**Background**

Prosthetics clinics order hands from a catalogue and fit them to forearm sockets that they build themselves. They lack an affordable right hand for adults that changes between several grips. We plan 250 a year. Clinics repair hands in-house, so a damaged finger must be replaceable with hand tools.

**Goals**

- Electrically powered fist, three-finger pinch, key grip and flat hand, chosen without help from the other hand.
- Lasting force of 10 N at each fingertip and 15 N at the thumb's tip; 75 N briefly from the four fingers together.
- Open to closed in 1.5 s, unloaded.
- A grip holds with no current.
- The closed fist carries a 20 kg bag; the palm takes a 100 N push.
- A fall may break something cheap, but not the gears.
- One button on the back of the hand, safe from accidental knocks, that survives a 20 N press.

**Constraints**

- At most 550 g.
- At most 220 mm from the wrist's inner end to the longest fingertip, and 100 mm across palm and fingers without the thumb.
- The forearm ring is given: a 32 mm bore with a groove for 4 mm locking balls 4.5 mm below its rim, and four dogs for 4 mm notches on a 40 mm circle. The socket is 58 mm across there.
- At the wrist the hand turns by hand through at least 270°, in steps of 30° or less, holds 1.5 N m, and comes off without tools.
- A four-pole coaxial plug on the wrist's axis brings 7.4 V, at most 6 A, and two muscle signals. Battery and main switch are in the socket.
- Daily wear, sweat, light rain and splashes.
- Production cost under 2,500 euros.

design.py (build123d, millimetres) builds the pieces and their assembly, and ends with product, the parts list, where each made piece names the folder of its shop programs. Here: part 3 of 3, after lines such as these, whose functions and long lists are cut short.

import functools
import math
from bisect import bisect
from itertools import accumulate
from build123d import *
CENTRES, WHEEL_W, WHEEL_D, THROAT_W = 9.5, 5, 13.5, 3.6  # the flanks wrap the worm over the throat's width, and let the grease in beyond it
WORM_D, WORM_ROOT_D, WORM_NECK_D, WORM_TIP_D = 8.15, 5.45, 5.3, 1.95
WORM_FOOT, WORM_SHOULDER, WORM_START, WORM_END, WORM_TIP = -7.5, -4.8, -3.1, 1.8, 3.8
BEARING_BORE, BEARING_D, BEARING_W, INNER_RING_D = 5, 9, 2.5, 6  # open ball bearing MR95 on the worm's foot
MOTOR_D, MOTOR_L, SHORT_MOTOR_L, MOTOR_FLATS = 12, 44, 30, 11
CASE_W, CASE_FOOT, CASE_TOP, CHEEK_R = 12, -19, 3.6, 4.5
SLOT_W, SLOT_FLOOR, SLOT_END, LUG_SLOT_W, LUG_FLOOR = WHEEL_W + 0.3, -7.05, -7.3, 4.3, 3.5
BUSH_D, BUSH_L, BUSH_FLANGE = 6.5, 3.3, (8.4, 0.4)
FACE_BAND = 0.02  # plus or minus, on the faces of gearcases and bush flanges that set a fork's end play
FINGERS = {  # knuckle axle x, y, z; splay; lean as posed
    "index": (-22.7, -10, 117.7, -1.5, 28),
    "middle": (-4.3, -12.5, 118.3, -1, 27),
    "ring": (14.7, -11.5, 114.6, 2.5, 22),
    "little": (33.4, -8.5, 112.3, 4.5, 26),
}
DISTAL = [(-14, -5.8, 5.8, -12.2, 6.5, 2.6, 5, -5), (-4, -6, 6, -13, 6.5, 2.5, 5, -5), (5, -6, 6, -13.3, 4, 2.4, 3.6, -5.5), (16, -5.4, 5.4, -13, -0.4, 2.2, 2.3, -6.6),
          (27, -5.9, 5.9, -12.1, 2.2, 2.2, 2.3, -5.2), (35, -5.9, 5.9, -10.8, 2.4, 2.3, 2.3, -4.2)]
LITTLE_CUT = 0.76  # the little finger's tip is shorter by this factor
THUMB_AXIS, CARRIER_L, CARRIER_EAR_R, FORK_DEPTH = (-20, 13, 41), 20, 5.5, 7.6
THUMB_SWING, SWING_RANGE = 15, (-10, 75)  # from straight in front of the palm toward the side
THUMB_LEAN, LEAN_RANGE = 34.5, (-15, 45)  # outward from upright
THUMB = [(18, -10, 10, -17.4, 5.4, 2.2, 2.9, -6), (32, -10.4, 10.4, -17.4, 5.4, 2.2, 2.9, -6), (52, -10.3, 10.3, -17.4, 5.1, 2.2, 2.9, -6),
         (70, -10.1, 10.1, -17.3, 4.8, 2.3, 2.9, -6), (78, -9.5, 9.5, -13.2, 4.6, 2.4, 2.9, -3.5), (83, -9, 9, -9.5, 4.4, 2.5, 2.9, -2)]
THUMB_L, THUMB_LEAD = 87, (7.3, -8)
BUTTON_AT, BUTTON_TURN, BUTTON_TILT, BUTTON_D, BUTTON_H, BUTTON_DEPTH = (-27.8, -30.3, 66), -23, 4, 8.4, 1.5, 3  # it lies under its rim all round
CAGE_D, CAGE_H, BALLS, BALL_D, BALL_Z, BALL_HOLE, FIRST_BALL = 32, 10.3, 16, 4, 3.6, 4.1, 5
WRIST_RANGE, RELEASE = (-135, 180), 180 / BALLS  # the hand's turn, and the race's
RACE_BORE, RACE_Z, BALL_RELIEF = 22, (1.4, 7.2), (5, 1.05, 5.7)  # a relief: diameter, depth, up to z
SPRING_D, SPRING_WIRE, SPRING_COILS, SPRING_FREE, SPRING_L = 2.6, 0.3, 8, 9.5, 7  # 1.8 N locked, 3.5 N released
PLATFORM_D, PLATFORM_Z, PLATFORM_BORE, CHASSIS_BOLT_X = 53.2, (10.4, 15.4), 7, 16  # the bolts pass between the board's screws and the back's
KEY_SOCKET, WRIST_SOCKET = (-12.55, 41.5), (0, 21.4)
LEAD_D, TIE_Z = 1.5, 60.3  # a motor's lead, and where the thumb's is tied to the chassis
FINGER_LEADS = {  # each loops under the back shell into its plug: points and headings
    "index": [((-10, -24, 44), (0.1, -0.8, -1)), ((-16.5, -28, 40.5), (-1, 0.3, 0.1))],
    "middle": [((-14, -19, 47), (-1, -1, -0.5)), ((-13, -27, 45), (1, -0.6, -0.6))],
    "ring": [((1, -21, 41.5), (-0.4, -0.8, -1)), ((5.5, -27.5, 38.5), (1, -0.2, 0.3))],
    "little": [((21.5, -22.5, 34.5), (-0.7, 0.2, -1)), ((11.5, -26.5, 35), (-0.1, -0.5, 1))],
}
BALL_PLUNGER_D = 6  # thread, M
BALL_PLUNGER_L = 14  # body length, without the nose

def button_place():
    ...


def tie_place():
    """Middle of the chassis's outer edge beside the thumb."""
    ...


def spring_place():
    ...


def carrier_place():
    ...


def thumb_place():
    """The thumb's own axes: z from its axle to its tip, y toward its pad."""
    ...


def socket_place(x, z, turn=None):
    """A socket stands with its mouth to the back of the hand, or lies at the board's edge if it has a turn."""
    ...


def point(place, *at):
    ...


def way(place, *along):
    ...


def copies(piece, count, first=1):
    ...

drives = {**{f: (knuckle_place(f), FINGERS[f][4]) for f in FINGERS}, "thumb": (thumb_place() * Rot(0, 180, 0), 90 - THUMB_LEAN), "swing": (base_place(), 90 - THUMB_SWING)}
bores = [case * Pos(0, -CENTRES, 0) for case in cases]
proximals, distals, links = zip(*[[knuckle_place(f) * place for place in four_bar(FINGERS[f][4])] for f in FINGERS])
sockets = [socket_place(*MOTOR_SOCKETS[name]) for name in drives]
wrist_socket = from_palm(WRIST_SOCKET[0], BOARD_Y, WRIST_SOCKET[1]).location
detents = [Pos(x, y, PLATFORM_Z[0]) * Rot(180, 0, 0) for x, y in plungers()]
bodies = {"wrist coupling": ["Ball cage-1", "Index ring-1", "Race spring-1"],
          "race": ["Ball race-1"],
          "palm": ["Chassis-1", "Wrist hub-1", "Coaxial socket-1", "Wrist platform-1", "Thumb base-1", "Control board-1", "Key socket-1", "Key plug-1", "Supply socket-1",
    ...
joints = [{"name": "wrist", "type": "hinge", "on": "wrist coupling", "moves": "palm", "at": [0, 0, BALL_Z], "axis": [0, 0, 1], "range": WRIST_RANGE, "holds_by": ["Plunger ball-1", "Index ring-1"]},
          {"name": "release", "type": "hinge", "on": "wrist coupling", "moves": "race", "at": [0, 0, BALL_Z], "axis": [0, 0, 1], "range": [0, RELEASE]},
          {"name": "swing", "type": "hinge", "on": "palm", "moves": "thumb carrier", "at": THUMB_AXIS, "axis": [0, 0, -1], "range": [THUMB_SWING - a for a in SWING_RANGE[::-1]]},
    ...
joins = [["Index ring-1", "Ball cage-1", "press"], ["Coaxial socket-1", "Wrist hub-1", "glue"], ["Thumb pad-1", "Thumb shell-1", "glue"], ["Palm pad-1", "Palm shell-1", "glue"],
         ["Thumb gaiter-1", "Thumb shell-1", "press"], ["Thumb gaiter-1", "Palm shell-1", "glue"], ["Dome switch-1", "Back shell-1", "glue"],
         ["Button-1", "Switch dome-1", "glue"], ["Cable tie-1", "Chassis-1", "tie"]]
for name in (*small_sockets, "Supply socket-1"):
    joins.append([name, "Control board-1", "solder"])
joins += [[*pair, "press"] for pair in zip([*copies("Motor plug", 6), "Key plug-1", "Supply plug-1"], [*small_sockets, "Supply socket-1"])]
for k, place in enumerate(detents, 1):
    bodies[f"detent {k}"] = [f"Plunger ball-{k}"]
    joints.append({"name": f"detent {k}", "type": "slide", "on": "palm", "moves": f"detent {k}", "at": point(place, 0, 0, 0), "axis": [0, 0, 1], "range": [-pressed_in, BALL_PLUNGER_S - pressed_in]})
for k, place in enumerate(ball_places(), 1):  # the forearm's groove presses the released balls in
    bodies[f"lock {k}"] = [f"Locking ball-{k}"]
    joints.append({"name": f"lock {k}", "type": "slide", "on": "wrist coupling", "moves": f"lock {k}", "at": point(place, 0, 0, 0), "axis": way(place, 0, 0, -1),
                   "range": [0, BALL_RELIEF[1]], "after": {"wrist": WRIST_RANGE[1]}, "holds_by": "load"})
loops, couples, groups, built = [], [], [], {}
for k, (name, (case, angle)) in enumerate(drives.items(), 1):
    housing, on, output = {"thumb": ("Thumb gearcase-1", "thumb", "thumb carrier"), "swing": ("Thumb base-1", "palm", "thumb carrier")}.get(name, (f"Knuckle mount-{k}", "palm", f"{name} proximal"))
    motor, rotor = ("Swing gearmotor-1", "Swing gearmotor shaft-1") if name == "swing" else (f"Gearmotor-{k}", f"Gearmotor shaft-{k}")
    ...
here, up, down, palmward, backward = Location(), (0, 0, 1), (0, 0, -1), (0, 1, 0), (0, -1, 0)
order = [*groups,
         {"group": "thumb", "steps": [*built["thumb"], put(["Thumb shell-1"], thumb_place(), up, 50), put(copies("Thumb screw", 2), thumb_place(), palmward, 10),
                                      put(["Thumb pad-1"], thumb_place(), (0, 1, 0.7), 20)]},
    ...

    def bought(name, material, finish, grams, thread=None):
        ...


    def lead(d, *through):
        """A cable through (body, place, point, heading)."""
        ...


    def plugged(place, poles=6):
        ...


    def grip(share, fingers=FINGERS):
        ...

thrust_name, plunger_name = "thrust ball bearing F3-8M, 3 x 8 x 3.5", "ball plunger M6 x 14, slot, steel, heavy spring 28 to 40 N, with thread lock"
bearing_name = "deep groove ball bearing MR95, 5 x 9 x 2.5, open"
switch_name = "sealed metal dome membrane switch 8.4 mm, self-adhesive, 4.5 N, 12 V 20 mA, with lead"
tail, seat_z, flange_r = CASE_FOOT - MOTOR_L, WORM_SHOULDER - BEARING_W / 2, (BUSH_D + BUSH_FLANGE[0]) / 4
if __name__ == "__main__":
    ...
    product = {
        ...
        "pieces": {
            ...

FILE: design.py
            "Thrust bearing washer": bought(thrust_name, "bearing steel 100Cr6", "ground steel", 0.3),
            "Worm bearing": bought(bearing_name, "bearing steel 100Cr6", "ground steel", 0.4),
            "Worm bearing inner ring": bought(bearing_name, "bearing steel 100Cr6", "ground steel", 0.15),
            "Ball plunger": bought(plunger_name, "mild steel", "blackened steel", 2, (BALL_PLUNGER_D, 1, -BALL_PLUNGER_L)),
            "Plunger ball": bought(plunger_name, "hardened steel", "hardened steel", 0.18),
            "Locking ball": {"bought": "BALL 4"},
            "Coaxial socket": bought("coaxial wrist connector for prosthetic hands, 4 poles, 7.4 V 6 A, with lead", "PBT", "black plastic", 2),
            "Finger socket": bought("Molex Pico-Clasp connector 501331-0607, 6 poles, 2 A", "PA6", "white plastic", 0.2),
            "Thumb socket": bought("Molex Pico-Clasp connector 202396-0607, 6 poles, 2 A", "PA6", "white plastic", 0.2),
            "Motor plug": bought("Molex Pico-Clasp connector housing 501330-0600, keyed, 2 A", "PBT", "white plastic", 0.1),
            "Key socket": bought("JST SH connector BM02B-SRSS-TB, 2 poles, 1 A", "PA6", "white plastic", 0.05),
            "Key plug": bought("JST SH connector housing SHR-02V-S, keyed, 1 A", "PBT", "white plastic", 0.05),
            "Supply socket": bought("Molex CLIK-Mate connector 505405-0670, 6 poles, 3 A each", "PA6", "white plastic", 0.5),
            "Supply plug": bought("Molex CLIK-Mate connector housing 502578-0600, keyed, 3 A each", "PBT", "white plastic", 0.3),
            "Dome switch": bought(switch_name, "PET", "black plastic", 0.08),
            "Switch dome": bought(switch_name, "stainless spring steel 301", "black plastic", 0.02),
            "Shim ring": bought("hardened shim washer 2.1 x 5.5 x 0.3", "spring steel", "steel", 0.05),
            "Shear pin": bought("slotted spring pin ISO 8752 2 x 10, heavy duty, 2.82 kN in double shear", "spring steel", "blackened steel", 0.15),
            "Cable tie": bought("cable tie 1.8 x 60, nylon", "PA6", "black plastic", 0.08),
            "Spacer": bought("round spacer M2 x 3, bore 2.2, outside 4, nylon", "pa6", "natural white nylon", 0.03),
            "Link dowel": bought("hardened dowel pin 2 m6 x 10, steel, ISO 8734", "hardened steel, 60 HRC", "ground steel", 0.25),
            "Stop pin": bought("hardened dowel pin 2 m6 x 6, steel, ISO 8734", "hardened steel, 60 HRC", "ground steel", 0.15),
            "Axle screw": bought("wafer head screw M2.5 x 4, head 6.5, cross recess, A2, with thread lock", "stainless steel 304", "stainless steel", 0.3, (2.5, 0.45, -4)),
            "Pin screw": bought("wafer head screw M1.6 x 4, head 4, socket, A2, with thread lock", "stainless steel 304", "stainless steel", 0.12, (1.6, 0.35, -4)),
            # All screws into the frame go in with thread lock, which these names leave out
            "Hub screw": {"bought": "ISO4762 M2.5x10"},
            "Chassis screw": {"bought": "ISO10642 M4x12"},
            "Knuckle screw": {"bought": "ISO7380 M2.5x8"},
            "Base screw": {"bought": "ISO4762 M3x8"},
            "Thumb screw": {"bought": "ISO10642 M2.5x8"},
            "Board screw": {"bought": "ISO4762 M2x8"},
            "Palm screw": {"bought": "ISO4762 M2x6", "finish": "blackened steel"},
            "Collar screw": {"bought": "ISO10642 M2x6", "finish": "blackened steel"},
            "Upper back screw": {"bought": "ISO4762 M2x20", "finish": "blackened steel"},
            "Lower back screw": {"bought": "ISO4762 M2x12", "finish": "blackened steel"},
        },
        "bodies": bodies,
        "joins": joins,
        "joints": joints,
        # The drives find their zero at these stops, at a fifth of their current; a finger's is its nose cap, which it meets 1.3 degrees past open.
        "stops": [{"joint": "thumb", "at": THUMB_LEAN - LEAN_RANGE[1], "between": ["Stop pin-1", "Thumb carrier-1"]},
                  *({"joint": "swing", "at": THUMB_SWING - limit, "between": ["Thumb carrier-1", "Stop pin-3"]} for limit in SWING_RANGE),
                  *({"joint": "wrist", "at": limit, "between": ["Wrist platform-1", "Ball race-1"]} for limit in WRIST_RANGE),
                  *({"joint": "release", "at": limit, "between": ["Ball race-1", "Ball cage-1"]} for limit in (0, RELEASE)),
                  *({"joint": f"lock {k}", "at": limit, "between": [f"Locking ball-{k}", part]} for k in range(1, BALLS + 1) for limit, part in ((0, "Ball cage-1"), (BALL_RELIEF[1], "Ball race-1")))],
        "loops": loops,
        "couples": couples,
        "followers": [{"joint": "release", "between": ["Ball race-1", "Wrist platform-1"], "toward": -1},
                      *({"joint": f"detent {k}", "between": [f"Plunger ball-{k}", "Index ring-1"], "toward": -1} for k, _ in enumerate(detents, 1))],
        "springs": [{"copy": "Race spring-1", "from": ["race", point(spring_place(), 0, 0, 0)], "to": ["wrist coupling", point(spring_place(), 0, 0, SPRING_L)]}],
        # The gaiter is fast to two bodies: its flange is bonded inside the palm shell, and its cuff sits in the thumb's groove.
        # The folds between them swing with the carrier, and it is listed there
        "slings": [["Thumb gaiter-1", "thumb", "palm"]],
        "bends": [["Thumb gaiter-1", "Fingertip pad-1"]],  # in a tight fist the index finger presses a fold aside
        # 0.17 N m lasting and 0.25 N m at the 1.3 A limit, times 20, at 42% in the worm, which is polished and packed with MoS2 grease (friction 0.10).
        # A fingertip moves 100 mm a radian: 14 N lasting and 21 N at the peak; the thumb's tip has 18 and 27 N.
        # 270 rpm unloaded / 20 is 81 degrees a second. The thumb swings against its gaiter alone, and its locked worm then holds the grip.
        "drives": [*({"joint": name, "by": [f"Gearmotor-{k}", f"Gearmotor shaft-{k}"], "rated": 1.4, "peak": 2.1, "speed": 81} for k, name in enumerate([*FINGERS, "thumb"], 1)),
                   {"joint": "swing", "by": ["Swing gearmotor-1", "Swing gearmotor shaft-1"], "rated": 0.52, "peak": 1.0, "speed": 81}],
        "tools": [*({"on": bodies[f"{f} distal"][1], "at": point(place, 0, 0, DISTAL[-1][0] * (LITTLE_CUT if f == "little" else 1)), "payload_kg": 1} for f, place in zip(FINGERS, distals)),
                  {"on": "Thumb pad-1", "at": point(thumb_place(), 0, THUMB[-2][4], THUMB[-2][0]), "payload_kg": 1.5}],
        # 7.4 V, 6 A peak: two protected cells in the forearm socket, its main switch (the stop, which cuts every drive), coaxial socket, wrist lead, J1 (two 3 A poles each way), 5 A slow fuse F1.
        # 3.3 V, 40 mA: regulator U8, for the radio controller U1, its shift register U9 and the six Hall encoders. Two electrode signals come up the wrist lead to U1's analogue inputs.
        # Motors of index, middle, ring, little, thumb and swing: 1.8 A bridges U2 to U7, 2 A sockets J2 to J7. U9 sets their directions.
        # U1 reads each shunt for grip force, and holds the current to 1.3 A (swing 0.6 A) and the sum to 6 A.
        # Each six-core lead has two motor wires and the encoder's supply, ground and two channels in quadrature; U1 keeps the counts while off. The worms lock themselves, so there are no brakes.
        # The dome switch reaches U1 by J8. U1's watchdog puts the bridges to sleep.
        "cables": [
            *(lead(LEAD_D, ("palm", motor, (0, 0, tail), down), *(("palm", here, *via) for via in FINGER_LEADS[f]), plugged(place)) for f, motor, place in zip(FINGERS, bores, sockets)),
            # The thumb's lead crosses both of its axes, so that it keeps its length, and is tied to the chassis before its plug.
            lead(LEAD_D, ("thumb", thumb_place(), (0, -CENTRES, -tail), up), ("thumb", thumb_place(), (3.6, -8.8, 4.7 - tail), (1, 0.2, 0)),
                 ("thumb", thumb_place(), (*THUMB_LEAD, -tail), down), ("thumb", thumb_place(), (*THUMB_LEAD, THUMB[0][0]), down),
                 ("thumb", thumb_place(), (10.2, -6.5, 9), (0.3, 0.4, -1)), ("thumb carrier", carrier_place(), (-10.8, CARRIER_L, 1), backward), ("thumb carrier", carrier_place(), (-8, 7, 10.5), (0.5, -1, 0.5)),
                 ("thumb carrier", carrier_place(), (-1.5, -1, 14), (0, -1, 0.5)), ("palm", tie_place(), (-2.5, 5.5, 5.5), backward), ("palm", tie_place(), (-LEAD_D / 2, 0, 0), down),
                 ("palm", here, (-29, -15, 38.5), (-0.2, 0.2, -1)), plugged(sockets[4])),
            lead(LEAD_D, ("palm", bores[5], (0, 0, CASE_FOOT - SHORT_MOTOR_L), down), ("palm", here, (33.2, -8, 36), (-0.1, -1, -0.3)), plugged(sockets[5])),
            # The loops in the last two let the back shell and the board be lifted far enough to unplug them.
            lead(0.8, ("palm", button_place(), (1.6 - BUTTON_D / 2, 0, 0), down), ("palm", here, (-21, -28, 57), (1, 0, -0.5)), ("palm", here, (3, -28.5, 42), down),
                 ("palm", here, (-6, -26, 30), (-1, 0, 0)), ("palm", here, (KEY_SOCKET[0], -25.5, 38), up), plugged(socket_place(*KEY_SOCKET), 2)),
            lead(3, ("palm", here, (1, 0, PLATFORM_Z[1]), up), ("palm", here, (10, 0, 27), (1, 0, 0)), ("palm", here, (18.5, 9, 27), palmward), ("palm", here, (8.5, 18, 27), (-1, 0, 0)),
                 ("palm", here, (-1, 8.5, 23.5), (0, -1, -0.2)), ("palm", wrist_socket, (-1, 0, 8), down)),
        ],
        "order": order,
        "tolerances": {
            **{case: {"general": "ISO 2768-mK", "datums": [[-CASE_W / 2, 0, -CHEEK_R], [(SLOT_W + CASE_W) / 4, 0, BUSH_D / 2]],
                      "features": [*({"at": [side * CASE_W / 2, 0, -CHEEK_R], "place": FACE_BAND} for side in (-1, 1)), {"at": [0, -CENTRES - BEARING_D / 2, seat_z], "size": "H7"}]}
               for case in ("Knuckle mount", "Thumb gearcase", "Thumb base")},
            "Axle bush": {"general": "ISO 2768-mK", "datums": [[flange_r, 0, 0]], "features": [{"at": [flange_r, 0, z], "place": FACE_BAND} for z in (0, BUSH_FLANGE[1])]},
            "Worm": {"general": "ISO 2768-mK", "datums": [[BEARING_BORE / 2, 0, seat_z], [WORM_TIP_D / 2, 0, (WORM_END + WORM_TIP) / 2]],
                     "features": [{"at": [BEARING_BORE / 2, 0, seat_z], "size": "js5"}]},
        },
        "show": [{"move": {**grip(0), "thumb": -10, "swing": -58, "wrist": 45}, "seconds": 1},
                 {"move": {**grip(0.92), "thumb": 12, "wrist": 90}, "seconds": 1.2},
                 {"move": {"thumb": 35.5, "swing": -48}, "seconds": 0.6},
                 {"move": {**grip(0), "thumb": -5, "swing": 24}, "seconds": 1.2},
                 {"move": {**grip(0.54, ("index", "middle")), **grip(0.97, ("ring", "little")), "thumb": 14, "wrist": 112.5}, "seconds": 1.2},
                 {"move": {**dict.fromkeys(drives, 0), "wrist": 0}, "seconds": 1.2}],
        "carries": [{"on": copies("Proximal segment", 4), "newtons": 200, "way": [0, 0, 1]}],
        "spec": {"grams": 550, "volts": 7.4,
                 "loads": [{"on": "Palm pad-1", "newtons": 100, "way": backward}, {"on": "Button-1", "newtons": 20, "way": way(button_place(), 0, 0, -1)},
                           *({"joint": name, "newton_metres": 2.1} for name in (*FINGERS, "thumb"))]},
        "stands": False,
        "mounted": ["Ball cage-1"],
        "part_of": "forearm prosthesis",
    }
